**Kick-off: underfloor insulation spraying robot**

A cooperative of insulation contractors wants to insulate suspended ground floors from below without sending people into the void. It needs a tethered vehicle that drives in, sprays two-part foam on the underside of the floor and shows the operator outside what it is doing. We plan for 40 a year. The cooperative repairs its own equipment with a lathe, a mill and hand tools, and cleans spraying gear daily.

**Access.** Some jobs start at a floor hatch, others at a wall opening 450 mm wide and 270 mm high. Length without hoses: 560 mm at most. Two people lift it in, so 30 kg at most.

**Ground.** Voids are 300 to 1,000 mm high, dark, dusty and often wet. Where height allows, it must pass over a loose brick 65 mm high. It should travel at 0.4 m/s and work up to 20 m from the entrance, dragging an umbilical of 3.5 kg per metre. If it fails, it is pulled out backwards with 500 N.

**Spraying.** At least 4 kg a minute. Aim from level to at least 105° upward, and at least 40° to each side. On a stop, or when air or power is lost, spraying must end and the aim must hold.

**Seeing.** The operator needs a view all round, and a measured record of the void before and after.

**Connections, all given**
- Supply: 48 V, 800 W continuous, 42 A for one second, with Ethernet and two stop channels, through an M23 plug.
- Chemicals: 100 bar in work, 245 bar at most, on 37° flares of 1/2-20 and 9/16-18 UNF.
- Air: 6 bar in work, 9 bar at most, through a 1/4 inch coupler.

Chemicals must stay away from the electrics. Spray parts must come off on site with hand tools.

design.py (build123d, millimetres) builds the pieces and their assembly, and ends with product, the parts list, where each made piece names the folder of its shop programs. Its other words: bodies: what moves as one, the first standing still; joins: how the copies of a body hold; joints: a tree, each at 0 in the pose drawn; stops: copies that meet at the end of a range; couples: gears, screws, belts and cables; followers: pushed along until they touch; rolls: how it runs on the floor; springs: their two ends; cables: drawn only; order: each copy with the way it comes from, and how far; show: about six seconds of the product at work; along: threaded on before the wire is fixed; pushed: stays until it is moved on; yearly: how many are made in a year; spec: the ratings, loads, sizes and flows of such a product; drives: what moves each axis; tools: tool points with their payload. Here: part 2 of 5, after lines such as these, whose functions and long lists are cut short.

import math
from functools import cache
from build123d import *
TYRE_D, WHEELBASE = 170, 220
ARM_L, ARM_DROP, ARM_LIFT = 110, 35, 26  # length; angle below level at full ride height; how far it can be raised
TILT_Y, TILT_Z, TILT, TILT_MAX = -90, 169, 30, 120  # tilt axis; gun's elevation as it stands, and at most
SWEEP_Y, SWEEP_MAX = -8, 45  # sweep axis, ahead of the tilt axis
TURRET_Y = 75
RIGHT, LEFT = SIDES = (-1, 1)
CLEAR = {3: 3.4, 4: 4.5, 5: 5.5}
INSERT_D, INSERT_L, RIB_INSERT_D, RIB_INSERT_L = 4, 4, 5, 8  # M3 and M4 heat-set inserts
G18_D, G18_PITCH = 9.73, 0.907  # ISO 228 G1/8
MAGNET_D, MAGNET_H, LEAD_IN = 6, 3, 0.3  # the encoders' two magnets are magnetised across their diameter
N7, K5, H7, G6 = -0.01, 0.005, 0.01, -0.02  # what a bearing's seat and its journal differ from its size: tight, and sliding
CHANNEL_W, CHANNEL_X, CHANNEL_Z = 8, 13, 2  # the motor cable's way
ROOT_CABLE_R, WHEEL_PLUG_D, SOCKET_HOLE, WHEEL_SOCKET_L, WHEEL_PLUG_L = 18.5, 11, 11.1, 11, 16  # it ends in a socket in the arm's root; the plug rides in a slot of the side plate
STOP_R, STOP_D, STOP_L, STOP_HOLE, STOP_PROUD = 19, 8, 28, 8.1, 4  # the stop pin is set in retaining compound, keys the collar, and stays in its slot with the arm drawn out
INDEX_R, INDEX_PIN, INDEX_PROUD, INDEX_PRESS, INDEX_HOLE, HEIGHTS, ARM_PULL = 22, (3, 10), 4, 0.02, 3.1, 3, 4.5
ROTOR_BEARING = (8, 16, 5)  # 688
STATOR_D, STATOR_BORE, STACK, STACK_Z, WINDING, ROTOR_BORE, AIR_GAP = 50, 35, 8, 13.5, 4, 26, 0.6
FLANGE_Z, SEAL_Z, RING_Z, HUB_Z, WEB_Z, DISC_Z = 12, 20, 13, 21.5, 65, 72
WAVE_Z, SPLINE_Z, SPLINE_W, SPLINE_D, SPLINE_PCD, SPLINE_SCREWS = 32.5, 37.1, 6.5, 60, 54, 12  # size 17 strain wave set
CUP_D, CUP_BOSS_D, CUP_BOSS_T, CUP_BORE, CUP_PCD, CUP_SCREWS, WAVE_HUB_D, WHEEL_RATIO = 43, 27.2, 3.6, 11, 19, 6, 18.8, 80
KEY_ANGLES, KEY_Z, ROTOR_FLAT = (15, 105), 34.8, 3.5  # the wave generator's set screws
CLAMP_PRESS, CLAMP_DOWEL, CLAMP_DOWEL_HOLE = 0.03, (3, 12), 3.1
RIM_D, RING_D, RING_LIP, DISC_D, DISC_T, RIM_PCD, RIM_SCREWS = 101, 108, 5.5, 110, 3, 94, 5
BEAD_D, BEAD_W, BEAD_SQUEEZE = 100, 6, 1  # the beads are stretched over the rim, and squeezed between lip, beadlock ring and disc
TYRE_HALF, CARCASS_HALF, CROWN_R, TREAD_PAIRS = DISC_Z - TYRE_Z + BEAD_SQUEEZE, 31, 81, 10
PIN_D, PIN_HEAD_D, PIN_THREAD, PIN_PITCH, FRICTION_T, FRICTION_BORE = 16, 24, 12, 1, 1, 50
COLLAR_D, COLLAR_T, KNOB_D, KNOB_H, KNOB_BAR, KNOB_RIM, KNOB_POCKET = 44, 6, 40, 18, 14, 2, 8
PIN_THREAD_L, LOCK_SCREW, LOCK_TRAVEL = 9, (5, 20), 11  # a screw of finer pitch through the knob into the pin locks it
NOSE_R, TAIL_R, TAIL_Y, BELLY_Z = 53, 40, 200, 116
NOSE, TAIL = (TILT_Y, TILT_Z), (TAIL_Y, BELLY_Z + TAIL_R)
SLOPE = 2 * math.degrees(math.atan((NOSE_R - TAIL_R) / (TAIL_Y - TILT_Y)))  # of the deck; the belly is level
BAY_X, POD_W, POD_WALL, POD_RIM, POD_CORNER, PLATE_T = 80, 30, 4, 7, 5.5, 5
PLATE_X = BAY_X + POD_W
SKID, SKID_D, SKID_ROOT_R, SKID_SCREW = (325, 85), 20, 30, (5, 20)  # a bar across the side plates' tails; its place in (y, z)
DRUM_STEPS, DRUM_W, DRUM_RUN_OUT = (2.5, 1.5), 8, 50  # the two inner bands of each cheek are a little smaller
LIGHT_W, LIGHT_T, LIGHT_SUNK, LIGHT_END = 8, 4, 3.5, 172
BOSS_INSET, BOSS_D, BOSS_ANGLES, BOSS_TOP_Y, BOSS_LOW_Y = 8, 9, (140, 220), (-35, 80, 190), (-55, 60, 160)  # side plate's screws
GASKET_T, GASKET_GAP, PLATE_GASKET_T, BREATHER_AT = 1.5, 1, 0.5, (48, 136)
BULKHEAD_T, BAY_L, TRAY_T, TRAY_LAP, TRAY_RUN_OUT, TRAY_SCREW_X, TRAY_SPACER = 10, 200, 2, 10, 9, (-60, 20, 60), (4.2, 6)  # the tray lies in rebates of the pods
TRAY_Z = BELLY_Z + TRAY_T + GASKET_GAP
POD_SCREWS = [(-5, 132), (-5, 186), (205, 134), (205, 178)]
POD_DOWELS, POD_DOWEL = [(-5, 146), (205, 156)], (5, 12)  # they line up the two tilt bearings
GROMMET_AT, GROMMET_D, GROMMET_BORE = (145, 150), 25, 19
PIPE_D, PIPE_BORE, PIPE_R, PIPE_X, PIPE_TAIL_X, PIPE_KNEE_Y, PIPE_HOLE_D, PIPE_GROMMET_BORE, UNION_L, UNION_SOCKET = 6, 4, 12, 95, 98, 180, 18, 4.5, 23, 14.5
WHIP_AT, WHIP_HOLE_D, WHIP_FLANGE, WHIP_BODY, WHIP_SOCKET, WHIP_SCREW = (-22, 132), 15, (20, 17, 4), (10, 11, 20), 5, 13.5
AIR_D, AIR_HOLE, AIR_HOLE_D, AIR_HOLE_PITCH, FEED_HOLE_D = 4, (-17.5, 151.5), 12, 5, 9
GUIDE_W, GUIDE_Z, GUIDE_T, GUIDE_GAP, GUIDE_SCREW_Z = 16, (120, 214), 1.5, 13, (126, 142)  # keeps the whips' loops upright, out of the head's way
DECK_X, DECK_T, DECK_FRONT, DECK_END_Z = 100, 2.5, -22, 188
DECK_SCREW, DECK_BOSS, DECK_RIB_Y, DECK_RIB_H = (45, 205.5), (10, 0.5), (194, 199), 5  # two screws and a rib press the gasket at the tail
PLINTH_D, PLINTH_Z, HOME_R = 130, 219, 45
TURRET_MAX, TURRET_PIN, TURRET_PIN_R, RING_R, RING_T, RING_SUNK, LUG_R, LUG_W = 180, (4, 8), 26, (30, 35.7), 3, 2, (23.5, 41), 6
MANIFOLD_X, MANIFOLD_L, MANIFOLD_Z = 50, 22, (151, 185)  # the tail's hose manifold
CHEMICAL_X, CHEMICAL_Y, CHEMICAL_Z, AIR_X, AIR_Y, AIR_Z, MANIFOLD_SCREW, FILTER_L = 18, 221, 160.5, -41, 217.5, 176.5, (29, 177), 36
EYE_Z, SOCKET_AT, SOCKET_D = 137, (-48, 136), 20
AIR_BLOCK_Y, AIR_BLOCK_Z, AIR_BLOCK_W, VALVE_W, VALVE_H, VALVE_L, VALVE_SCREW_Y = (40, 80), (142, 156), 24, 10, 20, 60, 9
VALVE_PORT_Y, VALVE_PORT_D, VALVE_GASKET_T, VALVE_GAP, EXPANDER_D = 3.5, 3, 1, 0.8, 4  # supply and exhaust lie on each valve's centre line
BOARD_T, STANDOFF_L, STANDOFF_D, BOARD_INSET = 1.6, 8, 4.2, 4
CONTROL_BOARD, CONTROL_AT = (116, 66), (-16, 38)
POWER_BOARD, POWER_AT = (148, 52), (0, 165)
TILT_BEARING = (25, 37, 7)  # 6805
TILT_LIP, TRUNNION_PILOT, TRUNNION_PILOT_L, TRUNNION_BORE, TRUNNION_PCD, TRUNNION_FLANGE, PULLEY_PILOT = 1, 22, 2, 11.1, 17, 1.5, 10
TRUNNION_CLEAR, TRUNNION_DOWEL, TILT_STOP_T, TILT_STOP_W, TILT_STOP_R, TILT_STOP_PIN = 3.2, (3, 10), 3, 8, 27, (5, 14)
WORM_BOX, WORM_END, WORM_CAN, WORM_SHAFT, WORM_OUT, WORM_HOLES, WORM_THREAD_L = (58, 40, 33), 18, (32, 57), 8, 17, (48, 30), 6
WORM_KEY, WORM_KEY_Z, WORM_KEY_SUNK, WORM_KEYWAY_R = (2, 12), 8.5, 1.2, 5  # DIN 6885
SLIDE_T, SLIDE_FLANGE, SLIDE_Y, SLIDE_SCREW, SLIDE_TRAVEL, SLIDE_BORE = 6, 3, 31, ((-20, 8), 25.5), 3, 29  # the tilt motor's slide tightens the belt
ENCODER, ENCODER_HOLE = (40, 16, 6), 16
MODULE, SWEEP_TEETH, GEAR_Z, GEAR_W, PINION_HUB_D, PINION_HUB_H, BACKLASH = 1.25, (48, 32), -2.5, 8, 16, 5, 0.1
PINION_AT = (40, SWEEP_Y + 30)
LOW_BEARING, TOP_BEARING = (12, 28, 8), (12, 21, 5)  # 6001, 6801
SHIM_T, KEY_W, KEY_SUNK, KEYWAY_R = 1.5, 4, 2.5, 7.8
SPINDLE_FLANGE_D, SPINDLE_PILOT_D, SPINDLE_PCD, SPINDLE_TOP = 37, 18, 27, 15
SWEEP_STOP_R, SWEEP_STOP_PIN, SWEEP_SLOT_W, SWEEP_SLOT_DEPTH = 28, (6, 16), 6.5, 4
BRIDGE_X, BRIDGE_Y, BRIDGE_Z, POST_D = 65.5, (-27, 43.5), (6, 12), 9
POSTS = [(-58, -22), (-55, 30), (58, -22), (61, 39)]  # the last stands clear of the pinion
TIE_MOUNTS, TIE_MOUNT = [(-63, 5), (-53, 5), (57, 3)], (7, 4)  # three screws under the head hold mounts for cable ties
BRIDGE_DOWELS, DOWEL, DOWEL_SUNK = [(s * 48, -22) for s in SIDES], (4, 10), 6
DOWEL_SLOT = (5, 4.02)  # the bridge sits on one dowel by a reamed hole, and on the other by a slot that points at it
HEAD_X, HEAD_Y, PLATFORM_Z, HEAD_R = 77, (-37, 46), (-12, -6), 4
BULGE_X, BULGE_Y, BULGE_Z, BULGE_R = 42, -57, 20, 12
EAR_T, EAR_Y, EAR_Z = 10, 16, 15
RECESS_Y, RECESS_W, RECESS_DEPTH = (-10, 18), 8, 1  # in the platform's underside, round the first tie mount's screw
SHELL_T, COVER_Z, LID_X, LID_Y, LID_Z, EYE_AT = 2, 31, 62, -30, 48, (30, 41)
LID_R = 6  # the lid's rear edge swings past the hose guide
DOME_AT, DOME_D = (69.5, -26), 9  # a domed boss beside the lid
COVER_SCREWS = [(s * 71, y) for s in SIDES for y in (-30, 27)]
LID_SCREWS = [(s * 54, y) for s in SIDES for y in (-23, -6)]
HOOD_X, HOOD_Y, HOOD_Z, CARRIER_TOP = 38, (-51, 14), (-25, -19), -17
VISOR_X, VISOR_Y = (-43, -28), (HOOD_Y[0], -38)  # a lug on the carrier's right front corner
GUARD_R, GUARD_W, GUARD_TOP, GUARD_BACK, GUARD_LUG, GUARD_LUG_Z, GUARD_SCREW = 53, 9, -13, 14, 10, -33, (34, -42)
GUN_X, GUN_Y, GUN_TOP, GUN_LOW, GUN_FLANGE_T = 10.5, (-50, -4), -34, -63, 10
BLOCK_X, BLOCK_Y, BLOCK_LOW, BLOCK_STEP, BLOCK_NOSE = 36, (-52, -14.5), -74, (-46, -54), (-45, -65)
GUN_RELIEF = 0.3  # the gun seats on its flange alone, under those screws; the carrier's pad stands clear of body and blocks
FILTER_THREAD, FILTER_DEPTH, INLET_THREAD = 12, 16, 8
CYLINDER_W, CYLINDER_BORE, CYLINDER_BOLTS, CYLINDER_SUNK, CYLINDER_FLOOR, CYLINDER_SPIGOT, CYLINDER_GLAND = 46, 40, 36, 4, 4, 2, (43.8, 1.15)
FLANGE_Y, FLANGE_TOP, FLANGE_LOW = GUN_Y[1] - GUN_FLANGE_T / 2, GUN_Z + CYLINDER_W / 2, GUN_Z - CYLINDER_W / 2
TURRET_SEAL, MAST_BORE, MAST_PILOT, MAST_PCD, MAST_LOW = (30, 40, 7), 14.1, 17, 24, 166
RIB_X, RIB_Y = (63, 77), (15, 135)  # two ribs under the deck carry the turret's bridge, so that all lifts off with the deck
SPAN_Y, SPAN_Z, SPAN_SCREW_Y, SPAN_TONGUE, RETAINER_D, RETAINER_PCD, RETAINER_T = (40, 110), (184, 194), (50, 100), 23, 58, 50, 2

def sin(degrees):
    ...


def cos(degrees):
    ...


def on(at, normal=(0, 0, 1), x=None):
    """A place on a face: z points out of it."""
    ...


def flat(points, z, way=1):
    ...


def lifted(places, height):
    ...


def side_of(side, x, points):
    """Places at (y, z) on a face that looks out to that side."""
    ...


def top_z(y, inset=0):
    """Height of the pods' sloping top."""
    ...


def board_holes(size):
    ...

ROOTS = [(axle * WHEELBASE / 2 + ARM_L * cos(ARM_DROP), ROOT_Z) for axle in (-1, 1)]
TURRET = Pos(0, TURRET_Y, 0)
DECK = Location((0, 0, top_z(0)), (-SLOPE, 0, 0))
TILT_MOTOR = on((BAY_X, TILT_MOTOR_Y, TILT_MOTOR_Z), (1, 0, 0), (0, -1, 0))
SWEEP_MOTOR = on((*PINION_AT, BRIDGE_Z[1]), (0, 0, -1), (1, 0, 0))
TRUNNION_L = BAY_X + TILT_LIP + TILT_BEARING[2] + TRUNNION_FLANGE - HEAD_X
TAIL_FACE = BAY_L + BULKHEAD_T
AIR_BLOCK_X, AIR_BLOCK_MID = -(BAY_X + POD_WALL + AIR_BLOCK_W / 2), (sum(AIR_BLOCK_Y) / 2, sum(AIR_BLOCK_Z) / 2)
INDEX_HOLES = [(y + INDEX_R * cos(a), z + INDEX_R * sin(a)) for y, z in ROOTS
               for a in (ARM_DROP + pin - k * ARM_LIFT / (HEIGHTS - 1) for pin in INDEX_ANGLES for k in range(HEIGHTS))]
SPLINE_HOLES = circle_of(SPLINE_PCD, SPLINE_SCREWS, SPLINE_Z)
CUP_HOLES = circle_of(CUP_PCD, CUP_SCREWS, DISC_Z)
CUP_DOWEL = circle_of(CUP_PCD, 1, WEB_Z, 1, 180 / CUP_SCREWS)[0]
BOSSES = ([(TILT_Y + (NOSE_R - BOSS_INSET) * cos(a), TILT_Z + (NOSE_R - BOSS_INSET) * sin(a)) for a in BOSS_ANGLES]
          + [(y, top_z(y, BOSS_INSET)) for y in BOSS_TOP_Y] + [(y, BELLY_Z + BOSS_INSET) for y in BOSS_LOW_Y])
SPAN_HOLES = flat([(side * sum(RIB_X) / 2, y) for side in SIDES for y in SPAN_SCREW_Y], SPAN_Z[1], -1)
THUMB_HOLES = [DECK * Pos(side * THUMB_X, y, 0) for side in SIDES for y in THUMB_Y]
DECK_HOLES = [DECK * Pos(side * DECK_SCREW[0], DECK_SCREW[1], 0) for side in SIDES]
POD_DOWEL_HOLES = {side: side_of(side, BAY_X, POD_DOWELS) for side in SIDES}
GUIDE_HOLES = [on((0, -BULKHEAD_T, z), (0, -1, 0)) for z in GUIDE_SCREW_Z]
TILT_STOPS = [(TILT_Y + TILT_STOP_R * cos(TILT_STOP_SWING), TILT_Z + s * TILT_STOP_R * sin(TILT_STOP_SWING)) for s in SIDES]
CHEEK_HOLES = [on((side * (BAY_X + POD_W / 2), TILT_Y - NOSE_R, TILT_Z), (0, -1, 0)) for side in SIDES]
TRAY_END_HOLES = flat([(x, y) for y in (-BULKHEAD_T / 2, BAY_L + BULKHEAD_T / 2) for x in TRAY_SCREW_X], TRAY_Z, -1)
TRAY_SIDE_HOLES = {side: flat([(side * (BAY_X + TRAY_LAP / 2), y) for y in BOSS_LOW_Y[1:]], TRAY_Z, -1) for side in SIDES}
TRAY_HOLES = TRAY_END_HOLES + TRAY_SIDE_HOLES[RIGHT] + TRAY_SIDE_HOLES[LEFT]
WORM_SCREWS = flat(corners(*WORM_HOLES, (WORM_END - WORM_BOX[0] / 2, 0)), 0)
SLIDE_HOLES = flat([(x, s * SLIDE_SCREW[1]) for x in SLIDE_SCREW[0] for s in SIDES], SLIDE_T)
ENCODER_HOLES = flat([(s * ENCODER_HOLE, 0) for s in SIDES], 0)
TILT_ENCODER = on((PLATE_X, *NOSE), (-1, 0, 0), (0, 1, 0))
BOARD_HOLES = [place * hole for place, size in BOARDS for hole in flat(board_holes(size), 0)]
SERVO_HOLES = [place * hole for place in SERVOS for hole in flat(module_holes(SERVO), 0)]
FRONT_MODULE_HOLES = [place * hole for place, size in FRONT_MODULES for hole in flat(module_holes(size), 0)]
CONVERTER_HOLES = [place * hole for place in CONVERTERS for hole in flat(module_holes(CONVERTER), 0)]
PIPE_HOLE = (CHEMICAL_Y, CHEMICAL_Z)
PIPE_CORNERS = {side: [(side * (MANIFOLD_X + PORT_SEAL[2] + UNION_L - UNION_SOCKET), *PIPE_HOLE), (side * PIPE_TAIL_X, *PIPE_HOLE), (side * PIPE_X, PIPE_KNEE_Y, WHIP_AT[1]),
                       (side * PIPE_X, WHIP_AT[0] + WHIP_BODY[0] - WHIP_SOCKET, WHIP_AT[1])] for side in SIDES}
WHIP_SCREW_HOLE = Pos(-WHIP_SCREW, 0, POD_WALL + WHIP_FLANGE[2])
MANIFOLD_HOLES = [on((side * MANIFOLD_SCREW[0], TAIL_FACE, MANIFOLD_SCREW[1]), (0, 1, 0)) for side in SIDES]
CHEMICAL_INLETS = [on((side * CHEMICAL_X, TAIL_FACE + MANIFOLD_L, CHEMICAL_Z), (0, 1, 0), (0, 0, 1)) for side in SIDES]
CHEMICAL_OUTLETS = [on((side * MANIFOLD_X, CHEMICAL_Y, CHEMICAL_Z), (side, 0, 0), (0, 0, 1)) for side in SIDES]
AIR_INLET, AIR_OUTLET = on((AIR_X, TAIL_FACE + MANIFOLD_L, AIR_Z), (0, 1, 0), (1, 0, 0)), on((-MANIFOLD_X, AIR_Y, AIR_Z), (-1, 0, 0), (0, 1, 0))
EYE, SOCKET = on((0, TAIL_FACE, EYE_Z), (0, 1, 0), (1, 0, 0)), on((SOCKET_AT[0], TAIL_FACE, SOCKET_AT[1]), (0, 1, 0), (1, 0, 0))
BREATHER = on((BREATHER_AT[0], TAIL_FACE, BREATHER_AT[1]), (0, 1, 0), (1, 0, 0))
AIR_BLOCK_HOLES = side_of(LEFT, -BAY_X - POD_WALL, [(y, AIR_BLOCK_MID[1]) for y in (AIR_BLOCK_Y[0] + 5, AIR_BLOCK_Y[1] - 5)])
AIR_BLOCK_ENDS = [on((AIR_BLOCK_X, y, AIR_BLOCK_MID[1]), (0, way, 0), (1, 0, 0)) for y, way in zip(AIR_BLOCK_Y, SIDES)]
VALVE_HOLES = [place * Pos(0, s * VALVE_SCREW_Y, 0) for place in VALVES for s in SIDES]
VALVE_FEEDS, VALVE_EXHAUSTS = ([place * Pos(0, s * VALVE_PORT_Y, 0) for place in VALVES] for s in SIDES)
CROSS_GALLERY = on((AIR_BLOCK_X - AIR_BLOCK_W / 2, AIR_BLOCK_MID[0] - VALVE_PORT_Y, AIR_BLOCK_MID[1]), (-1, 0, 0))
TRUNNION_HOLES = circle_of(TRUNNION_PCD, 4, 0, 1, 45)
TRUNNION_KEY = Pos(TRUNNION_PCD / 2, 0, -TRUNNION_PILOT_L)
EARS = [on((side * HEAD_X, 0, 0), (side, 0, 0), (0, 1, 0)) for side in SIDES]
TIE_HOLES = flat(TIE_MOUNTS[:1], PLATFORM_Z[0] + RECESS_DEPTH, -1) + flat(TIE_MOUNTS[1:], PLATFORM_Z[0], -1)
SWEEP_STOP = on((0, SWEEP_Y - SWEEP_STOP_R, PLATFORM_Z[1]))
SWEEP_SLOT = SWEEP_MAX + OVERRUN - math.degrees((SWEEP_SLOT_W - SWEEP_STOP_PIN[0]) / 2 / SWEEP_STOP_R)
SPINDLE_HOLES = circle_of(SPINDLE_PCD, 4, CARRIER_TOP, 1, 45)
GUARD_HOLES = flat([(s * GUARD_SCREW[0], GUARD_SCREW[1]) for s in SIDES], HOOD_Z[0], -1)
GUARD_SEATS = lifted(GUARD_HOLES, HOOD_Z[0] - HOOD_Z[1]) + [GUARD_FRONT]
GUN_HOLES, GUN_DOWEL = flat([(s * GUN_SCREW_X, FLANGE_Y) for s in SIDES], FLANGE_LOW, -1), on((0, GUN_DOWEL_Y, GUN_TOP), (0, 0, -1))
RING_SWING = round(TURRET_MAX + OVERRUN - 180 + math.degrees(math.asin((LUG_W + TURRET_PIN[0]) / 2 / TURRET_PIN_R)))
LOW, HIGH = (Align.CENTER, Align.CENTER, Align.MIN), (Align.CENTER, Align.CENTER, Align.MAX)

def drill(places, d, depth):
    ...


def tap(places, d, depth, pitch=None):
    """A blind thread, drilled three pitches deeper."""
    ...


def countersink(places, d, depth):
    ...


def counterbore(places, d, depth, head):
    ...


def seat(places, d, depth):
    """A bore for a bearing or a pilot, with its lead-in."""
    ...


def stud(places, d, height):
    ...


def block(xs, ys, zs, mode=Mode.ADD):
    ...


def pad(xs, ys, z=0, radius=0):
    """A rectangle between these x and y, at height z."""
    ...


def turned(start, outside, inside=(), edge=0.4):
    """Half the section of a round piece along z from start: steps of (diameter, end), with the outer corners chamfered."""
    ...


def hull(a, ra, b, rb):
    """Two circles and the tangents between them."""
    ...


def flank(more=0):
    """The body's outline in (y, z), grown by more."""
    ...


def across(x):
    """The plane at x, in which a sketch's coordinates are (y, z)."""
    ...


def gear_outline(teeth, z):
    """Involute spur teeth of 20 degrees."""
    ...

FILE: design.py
def make_arm_knob():
    """Its rim is smooth; it is turned by the bar between two finger pockets."""
    with BuildPart() as knob:
        revolve(turned(0, [(KNOB_D, KNOB_H)], edge=0.6), Axis.Z)
        tap([on((0, 0, 0), (0, 0, -1))], PIN_THREAD, PIN_THREAD_L + 1, PIN_PITCH)
        countersink([Pos(0, 0, KNOB_H)], LOCK_SCREW[0], KNOB_H)
        with BuildSketch(Plane.XY.offset(KNOB_H)) as pockets:
            Circle(KNOB_D / 2 - KNOB_RIM)
            Rectangle(KNOB_D, KNOB_BAR, mode=Mode.SUBTRACT)
            fillet(pockets.vertices(), 3)
        extrude(amount=-KNOB_POCKET, mode=Mode.SUBTRACT)
    return knob.part


def tyre_section(less=0, bore=BEAD_D):
    """The carcass, or what lies less inside it."""
    bead, wall, crown = TYRE_HALF - 2 * less, CARCASS_HALF - less, CROWN_R - less
    with BuildSketch(Plane.XZ) as section:
        with BuildLine():
            Polyline((DISC_D / 2, bead), (bore / 2, bead), (bore / 2, -bead), (DISC_D / 2, -bead))
            for s in SIDES:
                ThreePointArc((DISC_D / 2, s * bead), (crown - 16, s * wall), (crown - 4.5, s * (wall - 4.5)))
            ThreePointArc((crown - 4.5, 4.5 - wall), (crown, 0), (crown - 4.5, wall - 4.5))
        make_face()
    return section.sketch


def make_tyre():
    """A bought knobby tyre: rows of round knobs, and rows with a hexagon in the middle and a smaller one on each shoulder."""
    knob = lambda z, r, lean, turn: Rot(0, 0, turn) * Location((r, 0, z), (0, 90 - math.copysign(lean, z), 0)) * Pos(0, 0, -7)
    rows = [360 * k / TREAD_PAIRS for k in range(TREAD_PAIRS)]
    between, top = 180 / TREAD_PAIRS, TYRE_D / 2
    with BuildPart() as tyre:
        revolve(tyre_section(), Axis.Z)
        stud([knob(s * 9.5, top, 0, a + between) for a in rows for s in SIDES], 10, 7)
        stud([knob(s * 17.5, top - 1.5, 12, a) for a in rows for s in SIDES], 10, 7)
        stud([knob(s * 27, top - 4.5, 32, a + between) for a in rows for s in SIDES], 13, 7)
        for places, wide in (([knob(0, top, 0, a) for a in rows], 18), ([knob(s * 28, top - 6.3, 42, a) for a in rows for s in SIDES], 13)):
            for size, floor, mode in ((1, 0, Mode.ADD), (0.6, 5, Mode.SUBTRACT)):
                with BuildSketch(*lifted(places, floor)):
                    Polygon(*[(size * wide * x, size * 6.5 * y) for x, y in ((0.5, 0), (0.2, 1), (-0.2, 1), (-0.5, 0), (-0.2, -1), (0.2, -1))], align=None)
                extrude(amount=7 - floor, mode=mode)
        revolve(tyre_section(BEAD_W / 2), Axis.Z, mode=Mode.SUBTRACT)
    return tyre.part


def make_tyre_foam():
    with BuildPart() as foam:
        revolve(tyre_section(BEAD_W / 2, RING_D), Axis.Z)
    return foam.part


def make_beadlock_ring():
    half = TYRE_HALF - BEAD_W
    with BuildPart() as lock:
        revolve(turned(-half, [(RING_D, half)], [(RIM_D + 0.4, half)], 0), Axis.Z)
    return lock.part


def make_stator_stack():
    with BuildPart() as stack:
        revolve(turned(STACK_Z, [(STATOR_D, STACK_Z + STACK)], [(STATOR_BORE, STACK_Z + STACK)], 0), Axis.Z)
        with Locations((0, 0, STACK_Z)), PolarLocations(STATOR_BORE / 2, 18):
            Box(2.4, 1.2, STACK, align=LOW, mode=Mode.SUBTRACT)
    return stack.part


def make_stator_windings():
    with BuildPart() as windings:
        for z in (STACK_Z - WINDING, STACK_Z + STACK):
            revolve(turned(z, [(STATOR_D - 3.2, z + WINDING)], [(STATOR_BORE + 2.6, z + WINDING)], 0.8), Axis.Z)
    return windings.part


def make_hall_board():
    top = STACK_Z - WINDING
    with BuildPart() as board:
        revolve(turned(top - 1.2, [(STATOR_D - 4, top)], [(STATOR_BORE + 1, top)], 0), Axis.Z)
        block((CHANNEL_X + 3, STATOR_D / 2 - 3), (-3, 3), (CHANNEL_Z + 0.3, top - 1.2))  # plug for phases and sensors
    return board.part


def make_rotor_magnets():
    r = STATOR_BORE / 2 - AIR_GAP
    with BuildPart() as rotor:
        revolve(turned(STACK_Z - 2, [(2 * r, STACK_Z + STACK + 2)], [(ROTOR_BORE, STACK_Z + STACK + 2)], 0), Axis.Z)
        with Locations((0, 0, STACK_Z - 2)), PolarLocations(r, 20):
            Box(4, 0.5, STACK + 4, align=LOW, mode=Mode.SUBTRACT)
    return rotor.part


def make_circular_spline():
    with BuildPart() as ring:
        revolve(turned(SPLINE_Z, [(SPLINE_D, SPLINE_Z + SPLINE_W)], [(CUP_D + 0.3, SPLINE_Z + SPLINE_W)], 0.5), Axis.Z)
        drill(lifted(SPLINE_HOLES, SPLINE_W), 3.5, SPLINE_W)
    return ring.part


def make_flexspline():
    with BuildPart() as cup:
        revolve(turned(SPLINE_Z, [(CUP_D, WEB_Z - 1), (CUP_BOSS_D, WEB_Z)], [(CUP_D - 1.4, WEB_Z - 1.6), (CUP_BORE, WEB_Z)], 0), Axis.Z)
        revolve(turned(WEB_Z - CUP_BOSS_T, [(CUP_BOSS_D, WEB_Z)], [(CUP_BORE, WEB_Z)], 0), Axis.Z)
        drill(CUP_HOLES, 3.5, DISC_Z - WEB_Z + CUP_BOSS_T)
        drill([CUP_DOWEL], CLAMP_DOWEL[0], CUP_BOSS_T)
    return cup.part


def make_wave_generator():
    end = SPLINE_Z + SPLINE_W
    with BuildPart() as plug:
        revolve(turned(WAVE_Z, [(WAVE_HUB_D, SPLINE_Z + 0.3), (CUP_D - 1.8, end)], [(ROTOR_BEARING[0], end)], 0.3), Axis.Z)
        revolve(turned(end - 2, [(CUP_D - 5, end)], [(CUP_D - 10, end)], 0), Axis.Z, mode=Mode.SUBTRACT)  # between the races of its thin bearing
        drill([on((WAVE_HUB_D / 2 * cos(a), WAVE_HUB_D / 2 * sin(a), KEY_Z), (cos(a), sin(a), 0)) for a in (0, 90)], 3, WAVE_HUB_D / 2 - 3)
    return plug.part


# ================================================================ chassis
def light_band(width, centre):
    """A band along the nose and the top of the flank, centre outside it, with round ends."""
    r = NOSE_R + centre
    low, top = (TILT_Y, TILT_Z - r), (TILT_Y + r * sin(SLOPE), TILT_Z + r * cos(SLOPE))
    with BuildSketch() as band:
        with BuildLine() as line:
            ThreePointArc(low, (TILT_Y - r, TILT_Z), top)
            Line(top, (LIGHT_END, top_z(LIGHT_END, -centre)))
            offset(line.wire(), amount=width / 2)
        make_face()
    return band.sketch


def slide_outline(half, z, more=0):
    """As long as the worm gearbox, and more at each end."""
    return pad((WORM_END - WORM_BOX[0] - more, WORM_END + more), (-half, half), z, 5)


def trough():
    """A pod's hollow in (y, z), with the bosses of the side plate's screws."""
    with BuildSketch() as sketch:
        add(flank(-POD_RIM))
        with Locations(*BOSSES):
            Circle(BOSS_D / 2, mode=Mode.SUBTRACT)
        fillet([v for v in sketch.vertices() if any(abs(math.dist((v.X, v.Y), b) - BOSS_D / 2) < 0.01 for b in BOSSES)
                and not flank(-POD_RIM - 0.05).is_inside(v)], POD_CORNER)
    return sketch.sketch


def light_rebate():
    return light_band(2 * LIGHT_SUNK + 3, 1.5)


def pod(side):
    """A side pod: the cheek beside the gun and a trough for belt, valves and pipe, open toward the side plate."""
    floor, face, band = BAY_X + POD_WALL, PLATE_X - PLATE_GASKET_T, DRUM_W / len(DRUM_STEPS)
    inner = lambda points: side_of(side, floor, points)
    waist = NOSE_R - DRUM_RUN_OUT * sin(SLOPE / 2) / cos(SLOPE / 2)
    with BuildPart() as part:
        for k, step in enumerate(DRUM_STEPS):
            with BuildSketch(across(side * (BAY_X + k * band))):
                add(hull(NOSE, NOSE_R - step, (TILT_Y + DRUM_RUN_OUT, BELLY_Z + waist), waist))
                add(hull((TILT_Y + DRUM_RUN_OUT, BELLY_Z + waist), waist, TAIL, TAIL_R))
            extrude(amount=side * band)
        extrude(across(side * face) * flank(), amount=face - BAY_X - DRUM_W, dir=(-side, 0, 0))
        extrude(across(side * floor) * trough(), amount=POD_W, dir=(side, 0, 0), mode=Mode.SUBTRACT)
        with BuildSketch(across(side * BAY_X)):  # the tray's rebate
            with Locations((TAIL_FACE, TRAY_Z - TRAY_RUN_OUT)):
                SlotCenterToCenter(2 * (TAIL_FACE + BULKHEAD_T), 2 * TRAY_RUN_OUT)
        extrude(amount=side * TRAY_LAP, mode=Mode.SUBTRACT)
        extrude(across(side * PLATE_X) * light_rebate(), amount=LIGHT_W, dir=(-side, 0, 0), mode=Mode.SUBTRACT)
        boss = side_of(side, BAY_X + TILT_LIP + TILT_BEARING[2], [NOSE])
        stud(inner([NOSE]), TILT_BEARING[1] + 11, TILT_LIP + TILT_BEARING[2] - POD_WALL)
        if side == RIGHT:  # two lobes for the tilt stop's pins
            with BuildSketch(across(side * floor)):
                for at in TILT_STOPS:
                    add(hull(NOSE, (TILT_BEARING[1] + 11) / 2, at, TILT_STOP_PIN[0] + 1))
            extrude(amount=side * (TILT_LIP + TILT_BEARING[2] - POD_WALL))
            drill(side_of(side, BAY_X + TILT_LIP + TILT_BEARING[2], TILT_STOPS), TILT_STOP_PIN[0], TILT_LIP + TILT_BEARING[2])
        seat(boss, TILT_BEARING[1] + N7, TILT_BEARING[2])
        drill(boss, TILT_BEARING[1] - 4, TILT_BEARING[2] + TILT_LIP)
        tap(side_of(side, face, BOSSES), 4, 8)
        tap(TRAY_SIDE_HOLES[side], 4, 6)
        for points, d in ((POD_SCREWS, CLEAR[5]), (POD_DOWELS, POD_DOWEL[0]), ([GROMMET_AT], GROMMET_D), ([PIPE_HOLE], PIPE_HOLE_D), ([WHIP_AT], WHIP_HOLE_D),
                          ([(WHIP_AT[0] - WHIP_SCREW, WHIP_AT[1])], 4)):
            drill(inner(points), d, POD_WALL)
        if side == LEFT:
            extrude(TILT_MOTOR * slide_outline(WORM_BOX[1] / 2 + 0.1, 0, SLIDE_TRAVEL / 2), amount=POD_WALL, dir=(1, 0, 0), mode=Mode.SUBTRACT)
            stud([TILT_MOTOR * hole for hole in lifted(SLIDE_HOLES, POD_WALL - SLIDE_T)], 9, SLIDE_T - POD_WALL)
            drill([TILT_MOTOR * hole for hole in SLIDE_HOLES], 4, SLIDE_T)
        else:
            drill(inner([(AIR_Y, AIR_Z)]), FEED_HOLE_D, POD_WALL)
            drill(inner([AIR_HOLE]), AIR_HOLE_D, POD_WALL)
            drill(lifted(AIR_BLOCK_HOLES, POD_WALL), CLEAR[4], POD_WALL)
        drill([hole for hole in THUMB_HOLES if hole.position.X * side > 0], 4, POD_RIM + 0.5)
        drill([CHEEK_HOLES[side > 0]], 3, POD_RIM + 0.5)  # for the screw at the cheek's nose
        drill([light_lead(side)], 3.5, POD_RIM)
    return part.part


def light_lead(side):
    return DECK * Pos(side * (PLATE_X - LIGHT_W / 2), LIGHT_END - 6, -LIGHT_SUNK)


def make_left_pod():
    return pod(LEFT)


def make_right_pod():
    return pod(RIGHT)


def make_tilt_slide():
    """Carries the tilt motor in the left pod's window. Its four lock screws stand clear of the belt's runs."""
    top = SLIDE_T + SLIDE_FLANGE
    with BuildPart() as slide:
        extrude(slide_outline(WORM_BOX[1] / 2, 0), amount=SLIDE_T)
        with BuildSketch(Plane.XY.offset(SLIDE_T)):
            add(slide_outline(SLIDE_Y, 0))
            with Locations(*[(hole.position.X, hole.position.Y) for hole in SLIDE_HOLES]):
                SlotOverall(CLEAR[4] + SLIDE_TRAVEL, CLEAR[4], mode=Mode.SUBTRACT)
        extrude(amount=SLIDE_FLANGE)
        drill([Pos(0, 0, top)], SLIDE_BORE, top)  # the small pulley passes
        countersink(lifted(WORM_SCREWS, top), 4, top)
    return slide.part


def plate_slots():
    """Arc slots round each arm root: (centre, radius, first angle, width), for the wheel's plug and the stop pin."""
    return [(root, r, ARM_DROP - ARM_LIFT + turn, w) for root in ROOTS for r, turn, w in ((ROOT_CABLE_R, 180, WHEEL_PLUG_D + 1), (STOP_R, 0, STOP_D + 0.3))]


def side_plate(side):
    """Steel: the arms' hardened index and stop pins would wear holes and slots in aluminium oval."""
    face = PLATE_X + PLATE_T
    with BuildPart() as plate:
        with BuildSketch(across(side * PLATE_X)):
            add(flank(-0.5))
            add(hull(TAIL, SKID_ROOT_R, SKID, SKID_D / 2))
            for root, r, start, width in plate_slots():
                SlotArc(Edge.make_circle(r, Plane((*root, 0)), start, start + ARM_LIFT), width, mode=Mode.SUBTRACT)
        extrude(amount=side * PLATE_T)
        drill(side_of(side, face, ROOTS), PIN_D, PLATE_T)
        drill(side_of(side, face, INDEX_HOLES), INDEX_HOLE, PLATE_T)
        countersink(side_of(side, face, BOSSES), 4, PLATE_T)
        countersink(side_of(side, face, [SKID]), SKID_SCREW[0], PLATE_T)
        if side == LEFT:
            drill([TILT_ENCODER * hole for hole in ENCODER_HOLES], 3, PLATE_T)
    return plate.part


def make_left_plate():
    return side_plate(LEFT)


def make_right_plate():
    return side_plate(RIGHT)


def make_skid_bar():
    """Catches the robot when a pull at the eye tips it back."""
    with BuildPart() as bar:
        stud(side_of(LEFT, -PLATE_X, [SKID]), SKID_D, 2 * PLATE_X)
        tap([place for side in SIDES for place in side_of(side, PLATE_X, [SKID])], SKID_SCREW[0], SKID_SCREW[1] - PLATE_T + 1)
    return bar.part


def make_plate_gasket():
    """Nitrile-bound gasket paper: it is hard enough for the screws that carry the arms to stay tight. Its x and y are the robot's y and z."""
    with BuildPart() as gasket:
        with BuildSketch():
            add(flank(-0.5))
            add(trough(), mode=Mode.SUBTRACT)
            add(light_rebate(), mode=Mode.SUBTRACT)
        extrude(amount=PLATE_GASKET_T / 2, both=True)
        drill(flat(BOSSES, PLATE_GASKET_T / 2), CLEAR[4], PLATE_GASKET_T)
    return gasket.part


def pipe(side):
    """Seamless 6 x 1 tube: 245 bar stress its wall to 64 MPa."""
    stops = [Vector(corner) for corner in PIPE_CORNERS[side]]
    with BuildPart() as part:
        with BuildLine() as path:
            start = stops[0]
            for before, corner, after in zip(stops, stops[1:], stops[2:]):
                a, b = (corner - before).normalized(), (after - corner).normalized()
                reach = PIPE_R * math.tan(math.radians(a.get_angle(b) / 2))
                Line(start, corner - a * reach)
                start = corner + b * reach
                TangentArc(corner - a * reach, start, tangent=a)
            Line(start, stops[-1])
        with BuildSketch(Plane(stops[0], z_dir=(side, 0, 0))):
            Circle(PIPE_D / 2)
            Circle(PIPE_BORE / 2, mode=Mode.SUBTRACT)
        sweep(path=path.wire())
    return part.part


def make_left_pipe():
    return pipe(LEFT)


def make_right_pipe():
    return pipe(RIGHT)


def make_whip_port():
    """z runs from the cheek's face into the pod, x to the rear. The pipe is silver-soldered in, so that no screwed joint lies inside the robot."""
    (ahead, wide, thick), (back, body, top) = WHIP_FLANGE, WHIP_BODY
    mouth, end = [on((0, 0, 0), (0, 0, -1))], [on((back, 0, PIPE_X - BAY_X), (1, 0, 0))]
    with BuildPart() as port:
        stud([Pos()], WHIP_HOLE_D - 0.1, POD_WALL)
        extrude(pad((-ahead, back), (-wide / 2, wide / 2), POD_WALL, 3), amount=thick)
        extrude(pad((-body / 2, back), (-body / 2, body / 2), POD_WALL, 1.5), amount=top - POD_WALL)
        tap(mouth, INLET_THREAD, 6.5, 1)
        drill(mouth, PIPE_BORE + 0.5, PIPE_X - BAY_X + PIPE_BORE / 2 + 0.5)
        drill(end, PIPE_BORE, back)
        drill(end, PIPE_D + 0.1, WHIP_SOCKET)
        countersink([WHIP_SCREW_HOLE], 4, thick)
    return port.part


def make_hose_guide():
    with BuildPart() as guide:
        with BuildSketch(Plane.XZ.offset(BULKHEAD_T + GUIDE_GAP)):
            with Locations((0, sum(GUIDE_Z) / 2)):
                SlotOverall(GUIDE_Z[1] - GUIDE_Z[0], GUIDE_W, rotation=90)
        extrude(amount=GUIDE_T)
        drill(lifted(GUIDE_HOLES, GUIDE_GAP + GUIDE_T), CLEAR[3], GUIDE_T)
    return guide.part


def make_light_strip():
    with BuildPart() as strip:
        extrude(across(0) * light_band(LIGHT_T, LIGHT_T / 2 - LIGHT_SUNK), amount=LIGHT_W / 2, both=True)
    return strip.part

def bulkhead_blank(front):
    """Adds a bulkhead whose front face lies at that y, with the threads for pods and tray."""
    back = front + BULKHEAD_T
    with BuildSketch(across(0)) as section:
        Polygon((front, TRAY_Z), (back, TRAY_Z), (back, top_z(back)), (front, top_z(front)), align=None)
    extrude(section.sketch, amount=BAY_X, both=True)
    tap([place for side in SIDES for place in side_of(side, BAY_X, [p for p in POD_SCREWS if front < p[0] < back])], 5, 10)
    tap([hole for hole in TRAY_END_HOLES if front < hole.position.Y < back], 4, 7.5)
    drill([hole for side in SIDES for hole in POD_DOWEL_HOLES[side] if front < hole.position.Y < back], POD_DOWEL[0], POD_DOWEL[1] - POD_WALL + 1)


def make_front_bulkhead():
    with BuildPart() as bulkhead:
        bulkhead_blank(-BULKHEAD_T)
        tap(FRONT_MODULE_HOLES + GUIDE_HOLES, 3, 7)
    return bulkhead.part


def make_rear_bulkhead():
    with BuildPart() as bulkhead:
        bulkhead_blank(BAY_L)
        tap(CONVERTER_HOLES, 3, 7)
        tap(DECK_HOLES, 4, 7)
        for places, d in ((MANIFOLD_HOLES, 5), ([EYE, BREATHER], 8), ([SOCKET], SOCKET_D)):
            drill(places, d, BULKHEAD_T)
    return bulkhead.part


def tray_outline(z):
    half = BAY_X + TRAY_LAP - 0.5
    return pad((-half, half), (-BULKHEAD_T, TAIL_FACE), z, 2)


def make_belly_tray():
    with BuildPart() as tray:
        extrude(tray_outline(BELLY_Z), amount=TRAY_T)
        drill(lifted(TRAY_HOLES, TRAY_Z - BELLY_Z), CLEAR[4], TRAY_T)
        drill(lifted(BOARD_HOLES + SERVO_HOLES, TRAY_T - STANDOFF_L), STANDOFF_D, TRAY_T)
    return tray.part


def make_tray_gasket():
    """Closed-cell EPDM sponge, in one piece; a spacer round each screw keeps its squeeze to a third."""
    low = BELLY_Z + TRAY_T
    with BuildPart() as gasket:
        extrude(tray_outline(low), amount=GASKET_T)
        extrude(pad((1 - BAY_X, BAY_X - 1), (1, BAY_L - 1), low, 3), amount=GASKET_T, mode=Mode.SUBTRACT)
        drill(lifted(TRAY_HOLES, GASKET_GAP), TRAY_SPACER[1], GASKET_T)
    return gasket.part


def make_deck():
    plinth, seal = [TURRET * Pos(0, 0, TAIL[1])], [TURRET * Pos(0, 0, PLINTH_Z)]
    with BuildPart() as deck:
        extrude(across(0) * flank(GASKET_GAP + DECK_T), amount=DECK_X, both=True)
        stud(plinth, PLINTH_D, PLINTH_Z - TAIL[1])
        extrude(across(0) * flank(GASKET_GAP), amount=DECK_X + 1, both=True, mode=Mode.SUBTRACT)
        extrude(pad((-DECK_X - 0.01, DECK_X + 0.01), (DECK_FRONT, TAIL_Y + TAIL_R), DECK_END_Z, 8), amount=NOSE_R, mode=Mode.INTERSECT)
        extrude(pad((-BAY_X, BAY_X), (TILT_Y, -BULKHEAD_T), DECK_END_Z, 3), amount=NOSE_R, mode=Mode.SUBTRACT)  # the whips' loops rise through here
        for side in SIDES:
            with BuildSketch(across(side * RIB_X[0])):
                Polygon(*[(y, SPAN_Z[1]) for y in RIB_Y], *[(y, top_z(y, -DECK_T)) for y in RIB_Y[::-1]], align=None)
            extrude(amount=side * (RIB_X[1] - RIB_X[0]))
        extrude(DECK * pad((1 - BAY_X, BAY_X - 1), DECK_RIB_Y, GASKET_GAP + 1, 2), amount=-DECK_RIB_H - 1)
        stud(lifted(DECK_HOLES, GASKET_GAP + 1), DECK_BOSS[0], DECK_T - 1 + DECK_BOSS[1])
        drill(SPAN_HOLES, RIB_INSERT_D, RIB_INSERT_L + 1.5)
        drill(lifted(seal, -DECK_T), PLINTH_D - 2 * DECK_T, PLINTH_Z - DECK_END_Z)
        stud(lifted(seal, -RING_SUNK - DECK_T), 2 * (LUG_R[1] + DECK_T), RING_SUNK + DECK_T)
        stud(lifted(seal, -TURRET_SEAL[2] - 2), TURRET_SEAL[1] + 6, TURRET_SEAL[2] + 2)
        drill(seal, TURRET_SEAL[1], TURRET_SEAL[2])
        drill(seal, TURRET_SEAL[0] + 2, TURRET_SEAL[2] + 2)
        home = [TURRET * Pos(0, HOME_R, PLINTH_Z)]
        stud(lifted(home, -8), 11, 8)
        drill(lifted(home, -1), 6.1, 8)
        with BuildSketch(Plane((0, TURRET_Y, PLINTH_Z), (0, -1, 0))):  # the stop ring's pocket
            edge = [Vector(r, LUG_W / 2).rotate(Axis.Z, RING_SWING) for r in (0, 2 * LUG_R[1])]
            Polygon(*[(p.X, -p.Y) for p in edge], *[(p.X, p.Y) for p in edge[::-1]], align=None)
            Circle(LUG_R[1] + 0.5, mode=Mode.INTERSECT)
            Circle(RING_R[1] + 0.3)
            Circle(LUG_R[0] - 1, mode=Mode.SUBTRACT)
        extrude(amount=-RING_SUNK, mode=Mode.SUBTRACT)
        drill(lifted(THUMB_HOLES + DECK_HOLES, GASKET_GAP + DECK_T + 1), CLEAR[4], DECK_T + 2)
    return deck.part


def make_deck_gasket():
    """Closed-cell EPDM sponge, squeezed by a third. It lies in the deck's plane."""
    with BuildPart() as gasket:
        extrude(pad((1 - DECK_X, DECK_X - 1), (-BULKHEAD_T, BAY_L + 6), 0, 5), amount=GASKET_T)
        extrude(pad((-BAY_X, BAY_X), (0, BAY_L + 1), 0, 3), amount=GASKET_T, mode=Mode.SUBTRACT)
        drill([DECK.inverse() * hole for hole in lifted(THUMB_HOLES + DECK_HOLES, GASKET_T)], 5, GASKET_T)
    return gasket.part


def make_hose_manifold():
    with BuildPart() as manifold:
        extrude(pad((-MANIFOLD_X, MANIFOLD_X), (TAIL_FACE, TAIL_FACE + MANIFOLD_L), MANIFOLD_Z[0], 2), amount=MANIFOLD_Z[1] - MANIFOLD_Z[0])
        tap(CHEMICAL_INLETS + CHEMICAL_OUTLETS + [AIR_INLET], G18_D, 7, G18_PITCH)
        tap([AIR_OUTLET], 5, 5)
        drill(CHEMICAL_INLETS, 5.5, TAIL_FACE + MANIFOLD_L - CHEMICAL_Y + 3)
        drill(CHEMICAL_OUTLETS, 4.5, MANIFOLD_X - CHEMICAL_X)
        drill([AIR_INLET], 4.5, TAIL_FACE + MANIFOLD_L - AIR_Y + 3.5)
        drill([AIR_OUTLET], 3.5, MANIFOLD_X + AIR_X)
        counterbore(lifted(MANIFOLD_HOLES, MANIFOLD_L), 5, MANIFOLD_L, 6)
    return manifold.part


def make_air_manifold():
    length = AIR_BLOCK_Y[1] - AIR_BLOCK_Y[0]
    with BuildPart() as manifold:
        extrude(pad((AIR_BLOCK_X - AIR_BLOCK_W / 2, AIR_BLOCK_X + AIR_BLOCK_W / 2), AIR_BLOCK_Y, AIR_BLOCK_Z[0], 1), amount=AIR_BLOCK_Z[1] - AIR_BLOCK_Z[0])
        drill(AIR_BLOCK_ENDS[:1], 4.2, length)
        drill(AIR_BLOCK_ENDS, 5, 5)
        drill([CROSS_GALLERY], VALVE_PORT_D, (AIR_BLOCK_W + VALVE_W + 1 + VALVE_PORT_D) / 2)
        drill([CROSS_GALLERY], EXPANDER_D, EXPANDER_D + 0.5)
        drill(VALVE_FEEDS, VALVE_PORT_D - 0.5, AIR_BLOCK_Z[1] - AIR_BLOCK_MID[1])
        drill(VALVE_EXHAUSTS, VALVE_PORT_D - 0.5, AIR_BLOCK_Z[1] - AIR_BLOCK_Z[0])  # they vent into the pod, and on through the breather
        tap(VALVE_HOLES, 3, 6)
        tap(AIR_BLOCK_HOLES, 4, 5)
    return manifold.part


def make_valve_gasket():
    with BuildPart() as gasket:
        extrude(pad((AIR_BLOCK_X - VALVE_W - 0.5, AIR_BLOCK_X + VALVE_W + 0.5), [AIR_BLOCK_MID[0] + s * (VALVE_SCREW_Y + 4) for s in SIDES], AIR_BLOCK_Z[1], 1), amount=VALVE_GASKET_T)
        drill(lifted(VALVE_FEEDS + VALVE_EXHAUSTS, VALVE_GASKET_T), VALVE_PORT_D, VALVE_GASKET_T)
        drill(lifted(VALVE_HOLES, VALVE_GASKET_T), CLEAR[3], VALVE_GASKET_T)
    return gasket.part


def board(size):
    with BuildPart() as part:
        extrude(pad((-size[0] / 2, size[0] / 2), (-size[1] / 2, size[1] / 2)), amount=BOARD_T)
        drill(flat(board_holes(size), BOARD_T), 3.2, BOARD_T)
    return part.part


def make_control_board():
    return board(CONTROL_BOARD)


def make_power_board():
    return board(POWER_BOARD)


# ================================================================ tilting head
def head_outline(less, z, bulge=True):
    with BuildSketch(Plane.XY.offset(z)) as sketch:
        add(pad((less - HEAD_X, HEAD_X - less), (HEAD_Y[0] + less, HEAD_Y[1] - less), 0, HEAD_R - less))
        if bulge:
            add(pad((less - BULGE_X, BULGE_X - less), (BULGE_Y + less, 0), 0, BULGE_R - less))
            fillet([v for v in sketch.vertices() if abs(abs(v.X) - BULGE_X + less) < 0.01 and abs(v.Y - HEAD_Y[0] - less) < 0.01], 6 + less)
    return sketch.sketch


def head_profile(less):
    """The cover seen from the side: the bulge's roof slopes up to the lid."""
    with BuildSketch(across(0)) as sketch:
        Polygon((BULGE_Y - 1, PLATFORM_Z[0]), (HEAD_Y[1] + 1, PLATFORM_Z[0]), (HEAD_Y[1] + 1, COVER_Z - less), (HEAD_Y[0] + 3, COVER_Z - less),
                (BULGE_Y - 1, BULGE_Z - less), align=None)
    return sketch.sketch


def make_platform():
    low, top = PLATFORM_Z
    under = [on((0, SWEEP_Y, low), (0, 0, -1))]
    with BuildPart() as platform:
        extrude(head_outline(0, low), amount=top - low)
        for side, face in zip(SIDES, EARS):
            block((side * (HEAD_X - EAR_T), side * HEAD_X), (-EAR_Y, EAR_Y), (top, EAR_Z))
            seat([face], TRUNNION_PILOT, TRUNNION_PILOT_L)
            drill([face * hole for hole in TRUNNION_HOLES], 3, EAR_T)
            drill([face], TRUNNION_BORE, EAR_T)
            drill([face * TRUNNION_KEY], TRUNNION_DOWEL[0], EAR_T - TRUNNION_PILOT_L)
        stud([Pos(0, SWEEP_Y, top)], LOW_BEARING[1] + 8, low + LOW_BEARING[2] + 1 - top)
        stud(flat(POSTS, top), POST_D, BRIDGE_Z[0] - top)
        with BuildSketch(Plane.XY.offset(top)):  # the front posts also carry the bridge's dowels
            for post, dowel in zip(POSTS[::2], BRIDGE_DOWELS):
                add(hull(post, POST_D / 2, dowel, POST_D / 2))
        extrude(amount=BRIDGE_Z[0] - top)
        drill(flat(BRIDGE_DOWELS, BRIDGE_Z[0]), DOWEL[0], DOWEL_SUNK + 1)
        drill([SWEEP_STOP], SWEEP_STOP_PIN[0], top - low)
        seat(under, LOW_BEARING[1] + N7, LOW_BEARING[2])
        drill(under, LOW_BEARING[1] - 4, LOW_BEARING[2] + 1)
        countersink(flat(POSTS, low, -1), 4, BRIDGE_Z[0] - low)
        with BuildSketch(Plane.XY.offset(low)):
            with Locations((TIE_MOUNTS[0][0], sum(RECESS_Y) / 2)):
                SlotOverall(RECESS_Y[1] - RECESS_Y[0], RECESS_W, rotation=90)
        extrude(amount=RECESS_DEPTH, mode=Mode.SUBTRACT)
        countersink(flat(COVER_SCREWS, low, -1), 3, top - low)
        for hole in TIE_HOLES:
            countersink([hole], 3, top - hole.position.Z)
    return platform.part


def trunnion(pilot):
    """z runs outward from the platform's ear. The left one centres the tilt pulley and holds the encoder's magnet."""
    steps = [(TRUNNION_PILOT - 0.03, 0), (TILT_BEARING[0] + K5, TRUNNION_L - TRUNNION_FLANGE), (TILT_BEARING[0] + 3.5, TRUNNION_L)]
    with BuildPart() as part:
        if pilot:
            end = PLATE_X - ENCODER[2] - 1.5 - HEAD_X
            revolve(turned(0.2 - TRUNNION_PILOT_L, steps + [(PULLEY_PILOT - 0.03, end)], [(0, end - MAGNET_H), (MAGNET_D + 0.05, end)], 0.3), Axis.Z)
        else:
            revolve(turned(0.2 - TRUNNION_PILOT_L, steps, [(TRUNNION_BORE, TRUNNION_L)], 0.3), Axis.Z)
        drill(lifted(TRUNNION_HOLES, TRUNNION_L), TRUNNION_CLEAR, TRUNNION_L + 2)
        drill(lifted([TRUNNION_KEY], TRUNNION_L + TRUNNION_PILOT_L), TRUNNION_DOWEL[0], TRUNNION_L + 2)
    return part.part


def make_drive_trunnion():
    return trunnion(True)


def make_cable_trunnion():
    return trunnion(False)


def make_tilt_stop():
    """Screwed to the cable trunnion; its finger swings between two pins in the right pod."""
    length = TILT_STOP_R + TILT_STOP_PIN[0]
    with BuildPart() as stop:
        with BuildSketch():
            Circle((TILT_BEARING[0] + 3.5) / 2)
            with PolarLocations(length / 2, 1, -TILT_MAX / 2):
                RectangleRounded(length, TILT_STOP_W, 2)
        extrude(amount=TILT_STOP_T)
        drill([Pos(0, 0, TILT_STOP_T)], TRUNNION_BORE, TILT_STOP_T)
        drill(lifted(TRUNNION_HOLES, TILT_STOP_T), TRUNNION_CLEAR, TILT_STOP_T)
    return stop.part


def make_sweep_bridge():
    low, top = BRIDGE_Z
    with BuildPart() as bridge:
        extrude(pad((-BRIDGE_X, BRIDGE_X), BRIDGE_Y, low, 4), amount=top - low)
        extrude(pad((-BRIDGE_X - 10, -26), (-12, 23), low, 6), amount=top - low, mode=Mode.SUBTRACT)  # the cable comes up here
        with BuildSketch(Plane.XY.offset(low)):  # for the pinion's hub and its hexagon key
            with Locations((BRIDGE_X, PINION_AT[1])):
                SlotCenterToCenter(2 * (BRIDGE_X - PINION_AT[0]), PINION_HUB_D + 2)
        extrude(amount=top - low, mode=Mode.SUBTRACT)
        seat([Pos(0, SWEEP_Y, top)], TOP_BEARING[1] + N7, TOP_BEARING[2])
        drill([Pos(0, SWEEP_Y, top)], TOP_BEARING[1] - 3, top - low)
        drill(flat(POSTS, top), 4, top - low)
        drill(flat(BRIDGE_DOWELS[:1], top), DOWEL[0], top - low)
        with BuildSketch(Plane.XY.offset(low)):
            with Locations(BRIDGE_DOWELS[1]):
                SlotOverall(*DOWEL_SLOT)
        extrude(amount=top - low, mode=Mode.SUBTRACT)
        drill([Pos(0, SWEEP_Y, top) * hole for hole in ENCODER_HOLES], 3, top - low)
        countersink(lifted([SWEEP_MOTOR * hole for hole in WORM_SCREWS], top - low), 4, top - low)
    return bridge.part


def make_sweep_spindle():
    d, top = LOW_BEARING[0], BRIDGE_Z[1]
    steps = [(SPINDLE_PILOT_D - 0.03, CARRIER_TOP), (SPINDLE_FLANGE_D, GUARD_TOP), (d + 4, PLATFORM_Z[0]), (d + K5, top), (d - 0.5, top + 1.1), (d + K5, SPINDLE_TOP)]
    with BuildPart() as spindle:
        revolve(turned(CARRIER_TOP - 1.3, steps, [(0, SPINDLE_TOP - MAGNET_H), (MAGNET_D + 0.05, SPINDLE_TOP)], 0.3), Axis.Z)
        countersink(lifted(SPINDLE_HOLES, GUARD_TOP - CARRIER_TOP), 4, GUARD_TOP - CARRIER_TOP)
        with BuildSketch(across(d / 2 - KEY_SUNK)):
            with Locations((0, GEAR_Z + GEAR_W / 2)):
                SlotOverall(GEAR_W, KEY_W, rotation=90)
        extrude(amount=KEY_W, mode=Mode.SUBTRACT)
    return spindle.part


def make_sweep_gear():
    with BuildPart() as gear:
        extrude(gear_outline(SWEEP_TEETH[0], GEAR_Z), amount=GEAR_W)
        drill([Pos(0, 0, GEAR_Z + GEAR_W)], LOW_BEARING[0], GEAR_W)
        block((0, KEYWAY_R), (-KEY_W / 2, KEY_W / 2), (GEAR_Z, GEAR_Z + GEAR_W), Mode.SUBTRACT)
    return gear.part


PINION_SCREW = on((-PINION_HUB_D / 2, 0, GEAR_Z + GEAR_W + PINION_HUB_H / 2), (-1, 0, 0))


def make_sweep_pinion():
    top = GEAR_Z + GEAR_W
    with BuildPart() as pinion:
        extrude(gear_outline(SWEEP_TEETH[1], GEAR_Z), amount=GEAR_W)
        stud([Pos(0, 0, top)], PINION_HUB_D, PINION_HUB_H)
        drill([Pos(0, 0, top + PINION_HUB_H)], WORM_SHAFT, GEAR_W + PINION_HUB_H)
        block((0, WORM_KEYWAY_R), (-WORM_KEY[0] / 2, WORM_KEY[0] / 2), (GEAR_Z, top + PINION_HUB_H), Mode.SUBTRACT)
        drill([PINION_SCREW], 3, PINION_HUB_D / 2 - 2)  # its set screw only keeps it from sliding
    return pinion.part


def make_head_cover():
    low = PLATFORM_Z[1]
    with BuildPart() as room:
        extrude(head_outline(SHELL_T, low), amount=LID_Z)
        extrude(head_profile(SHELL_T), amount=HEAD_X, both=True, mode=Mode.INTERSECT)
    with BuildPart() as cover:
        extrude(head_outline(0, low), amount=LID_Z)
        extrude(head_profile(0), amount=HEAD_X + 1, both=True, mode=Mode.INTERSECT)
        add(room.part, mode=Mode.SUBTRACT)
        stud(flat([DOME_AT], COVER_Z), DOME_D, LID_Z - COVER_Z)
        fillet(cover.edges().sort_by(Axis.Z)[-1], DOME_D / 2 - 0.5)
        stud(flat(COVER_SCREWS, low), 9, 14)
        drill(flat(COVER_SCREWS, low, -1), INSERT_D, INSERT_L + 2)
        block((-HEAD_X, HEAD_X), (-EAR_Y - 0.3, EAR_Y + 0.3), (low, EAR_Z + 0.3), Mode.SUBTRACT)
        block((SHELL_T - LID_X, LID_X - SHELL_T), (0, HEAD_Y[1] - SHELL_T), (low, COVER_Z), Mode.SUBTRACT)  # the motor reaches into the lid
        drill(flat(LID_SCREWS, COVER_Z), CLEAR[3], SHELL_T)
    return cover.part


FRONT_EYE = on((EYE_AT[0], LID_Y, EYE_AT[1]), (0, -1, 0), (1, 0, 0))


def lid_profile(less):
    with BuildSketch(across(0)) as sketch:
        add(pad((LID_Y + less, HEAD_Y[1] - less), (COVER_Z, LID_Z - less)))
        fillet(sketch.vertices().sort_by_distance((HEAD_Y[1], LID_Z, 0))[0], LID_R - less)
    return sketch.sketch


def make_head_lid():
    with BuildPart() as lid:
        extrude(pad((-LID_X, LID_X), (LID_Y, HEAD_Y[1]), COVER_Z, 2), amount=LID_Z - COVER_Z)
        fillet(lid.edges().group_by(Axis.Z)[-1], 1.5)
        extrude(lid_profile(0), amount=LID_X, both=True, mode=Mode.INTERSECT)
        extrude(lid_profile(SHELL_T), amount=LID_X - SHELL_T, both=True, mode=Mode.SUBTRACT)
        stud(flat(LID_SCREWS, COVER_Z), 8, LID_Z - SHELL_T - COVER_Z)
        drill(flat(LID_SCREWS, COVER_Z, -1), INSERT_D, INSERT_L + 2)
        drill([FRONT_EYE], 6.1, SHELL_T)
    return lid.part


# ================================================================ gun
def make_gun_carrier():
    top = [Pos(0, SWEEP_Y, CARRIER_TOP)]
    with BuildPart() as carrier:
        with BuildSketch(Plane.XY.offset(HOOD_Z[0])) as hood:
            add(pad((-HOOD_X, HOOD_X), HOOD_Y, 0, 3))
            add(pad(VISOR_X, VISOR_Y, 0, 1))
            fillet(hood.vertices().sort_by_distance((-HOOD_X, VISOR_Y[1], 0))[0], 3.5)  # round for the cutter
        extrude(amount=HOOD_Z[1] - HOOD_Z[0])
        extrude(pad(VISOR_X, VISOR_Y, HOOD_Z[1], 1), amount=GUARD_TOP - HOOD_Z[1])
        drill([Pos(0, SWEEP_Y, GUARD_TOP)], 2 * GUARD_R + 0.6, GUARD_TOP - HOOD_Z[1])
        extrude(pad((-18, 18), (BLOCK_STEP[0], GUN_Y[1] - GUN_FLANGE_T - 0.1), FLANGE_TOP, 3), amount=GUN_TOP + GUN_RELIEF - FLANGE_TOP)
        extrude(pad((-18, 18), (BLOCK_STEP[0], GUN_Y[1]), FLANGE_TOP, 3), amount=HOOD_Z[0] - FLANGE_TOP)
        stud([Pos(0, SWEEP_Y, HOOD_Z[1])], SPINDLE_FLANGE_D, CARRIER_TOP - HOOD_Z[1])
        seat(top, SPINDLE_PILOT_D, 1.5)
        tap([Pos(0, SWEEP_Y, 0) * hole for hole in SPINDLE_HOLES], 4, 9.5)
        drill(lifted(GUN_HOLES, -CYLINDER_W), 4, CARRIER_TOP - FLANGE_TOP)
        drill([GUN_DOWEL], DOWEL[0], DOWEL_SUNK + 1)
        with BuildSketch(Plane.XY.offset(HOOD_Z[1])):  # the sweep's stop pin runs in here
            SlotArc(Edge.make_circle(SWEEP_STOP_R, Plane((0, SWEEP_Y, 0)), 270 - SWEEP_SLOT, 270 + SWEEP_SLOT), SWEEP_SLOT_W)
        extrude(amount=-SWEEP_SLOT_DEPTH, mode=Mode.SUBTRACT)
        drill(GUARD_HOLES, CLEAR[3], HOOD_Z[1] - HOOD_Z[0])
    return carrier.part


def make_guard_ring():
    """Keeps foam and whips out of the gap under the platform."""
    with BuildPart() as guard:
        with Locations((0, SWEEP_Y, GUARD_LUG_Z)):
            Cylinder(GUARD_R, GUARD_TOP - GUARD_LUG_Z, align=LOW)
            Cylinder(GUARD_R - GUARD_W, GUARD_TOP - GUARD_LUG_Z, align=LOW, mode=Mode.SUBTRACT)
        with BuildSketch(across(0)):
            Polygon((-2 * GUARD_R, HOOD_Z[1]), (GUARD_BACK - 2 * GUARD_LUG, HOOD_Z[1]), (GUARD_BACK - GUARD_LUG, GUARD_LUG_Z), (GUARD_BACK, GUARD_LUG_Z),
                    (GUARD_BACK, GUARD_TOP), (-2 * GUARD_R, GUARD_TOP), align=None)
        extrude(amount=2 * GUARD_R, both=True, mode=Mode.INTERSECT)
        for side in SIDES:  # pads that lean the lugs on the carrier
            block((side * (HOOD_X + 0.3), side * (GUARD_R - GUARD_W + 1)), (GUARD_BACK - GUARD_LUG, GUARD_BACK), (HOOD_Z[0], GUARD_TOP))
        drill(GUARD_SEATS, INSERT_D, GUARD_TOP - HOOD_Z[1])
    return guard.part


def cylinder_outline():
    return pad((-CYLINDER_W / 2, CYLINDER_W / 2), (-CYLINDER_W / 2, CYLINDER_W / 2), 0, 3)
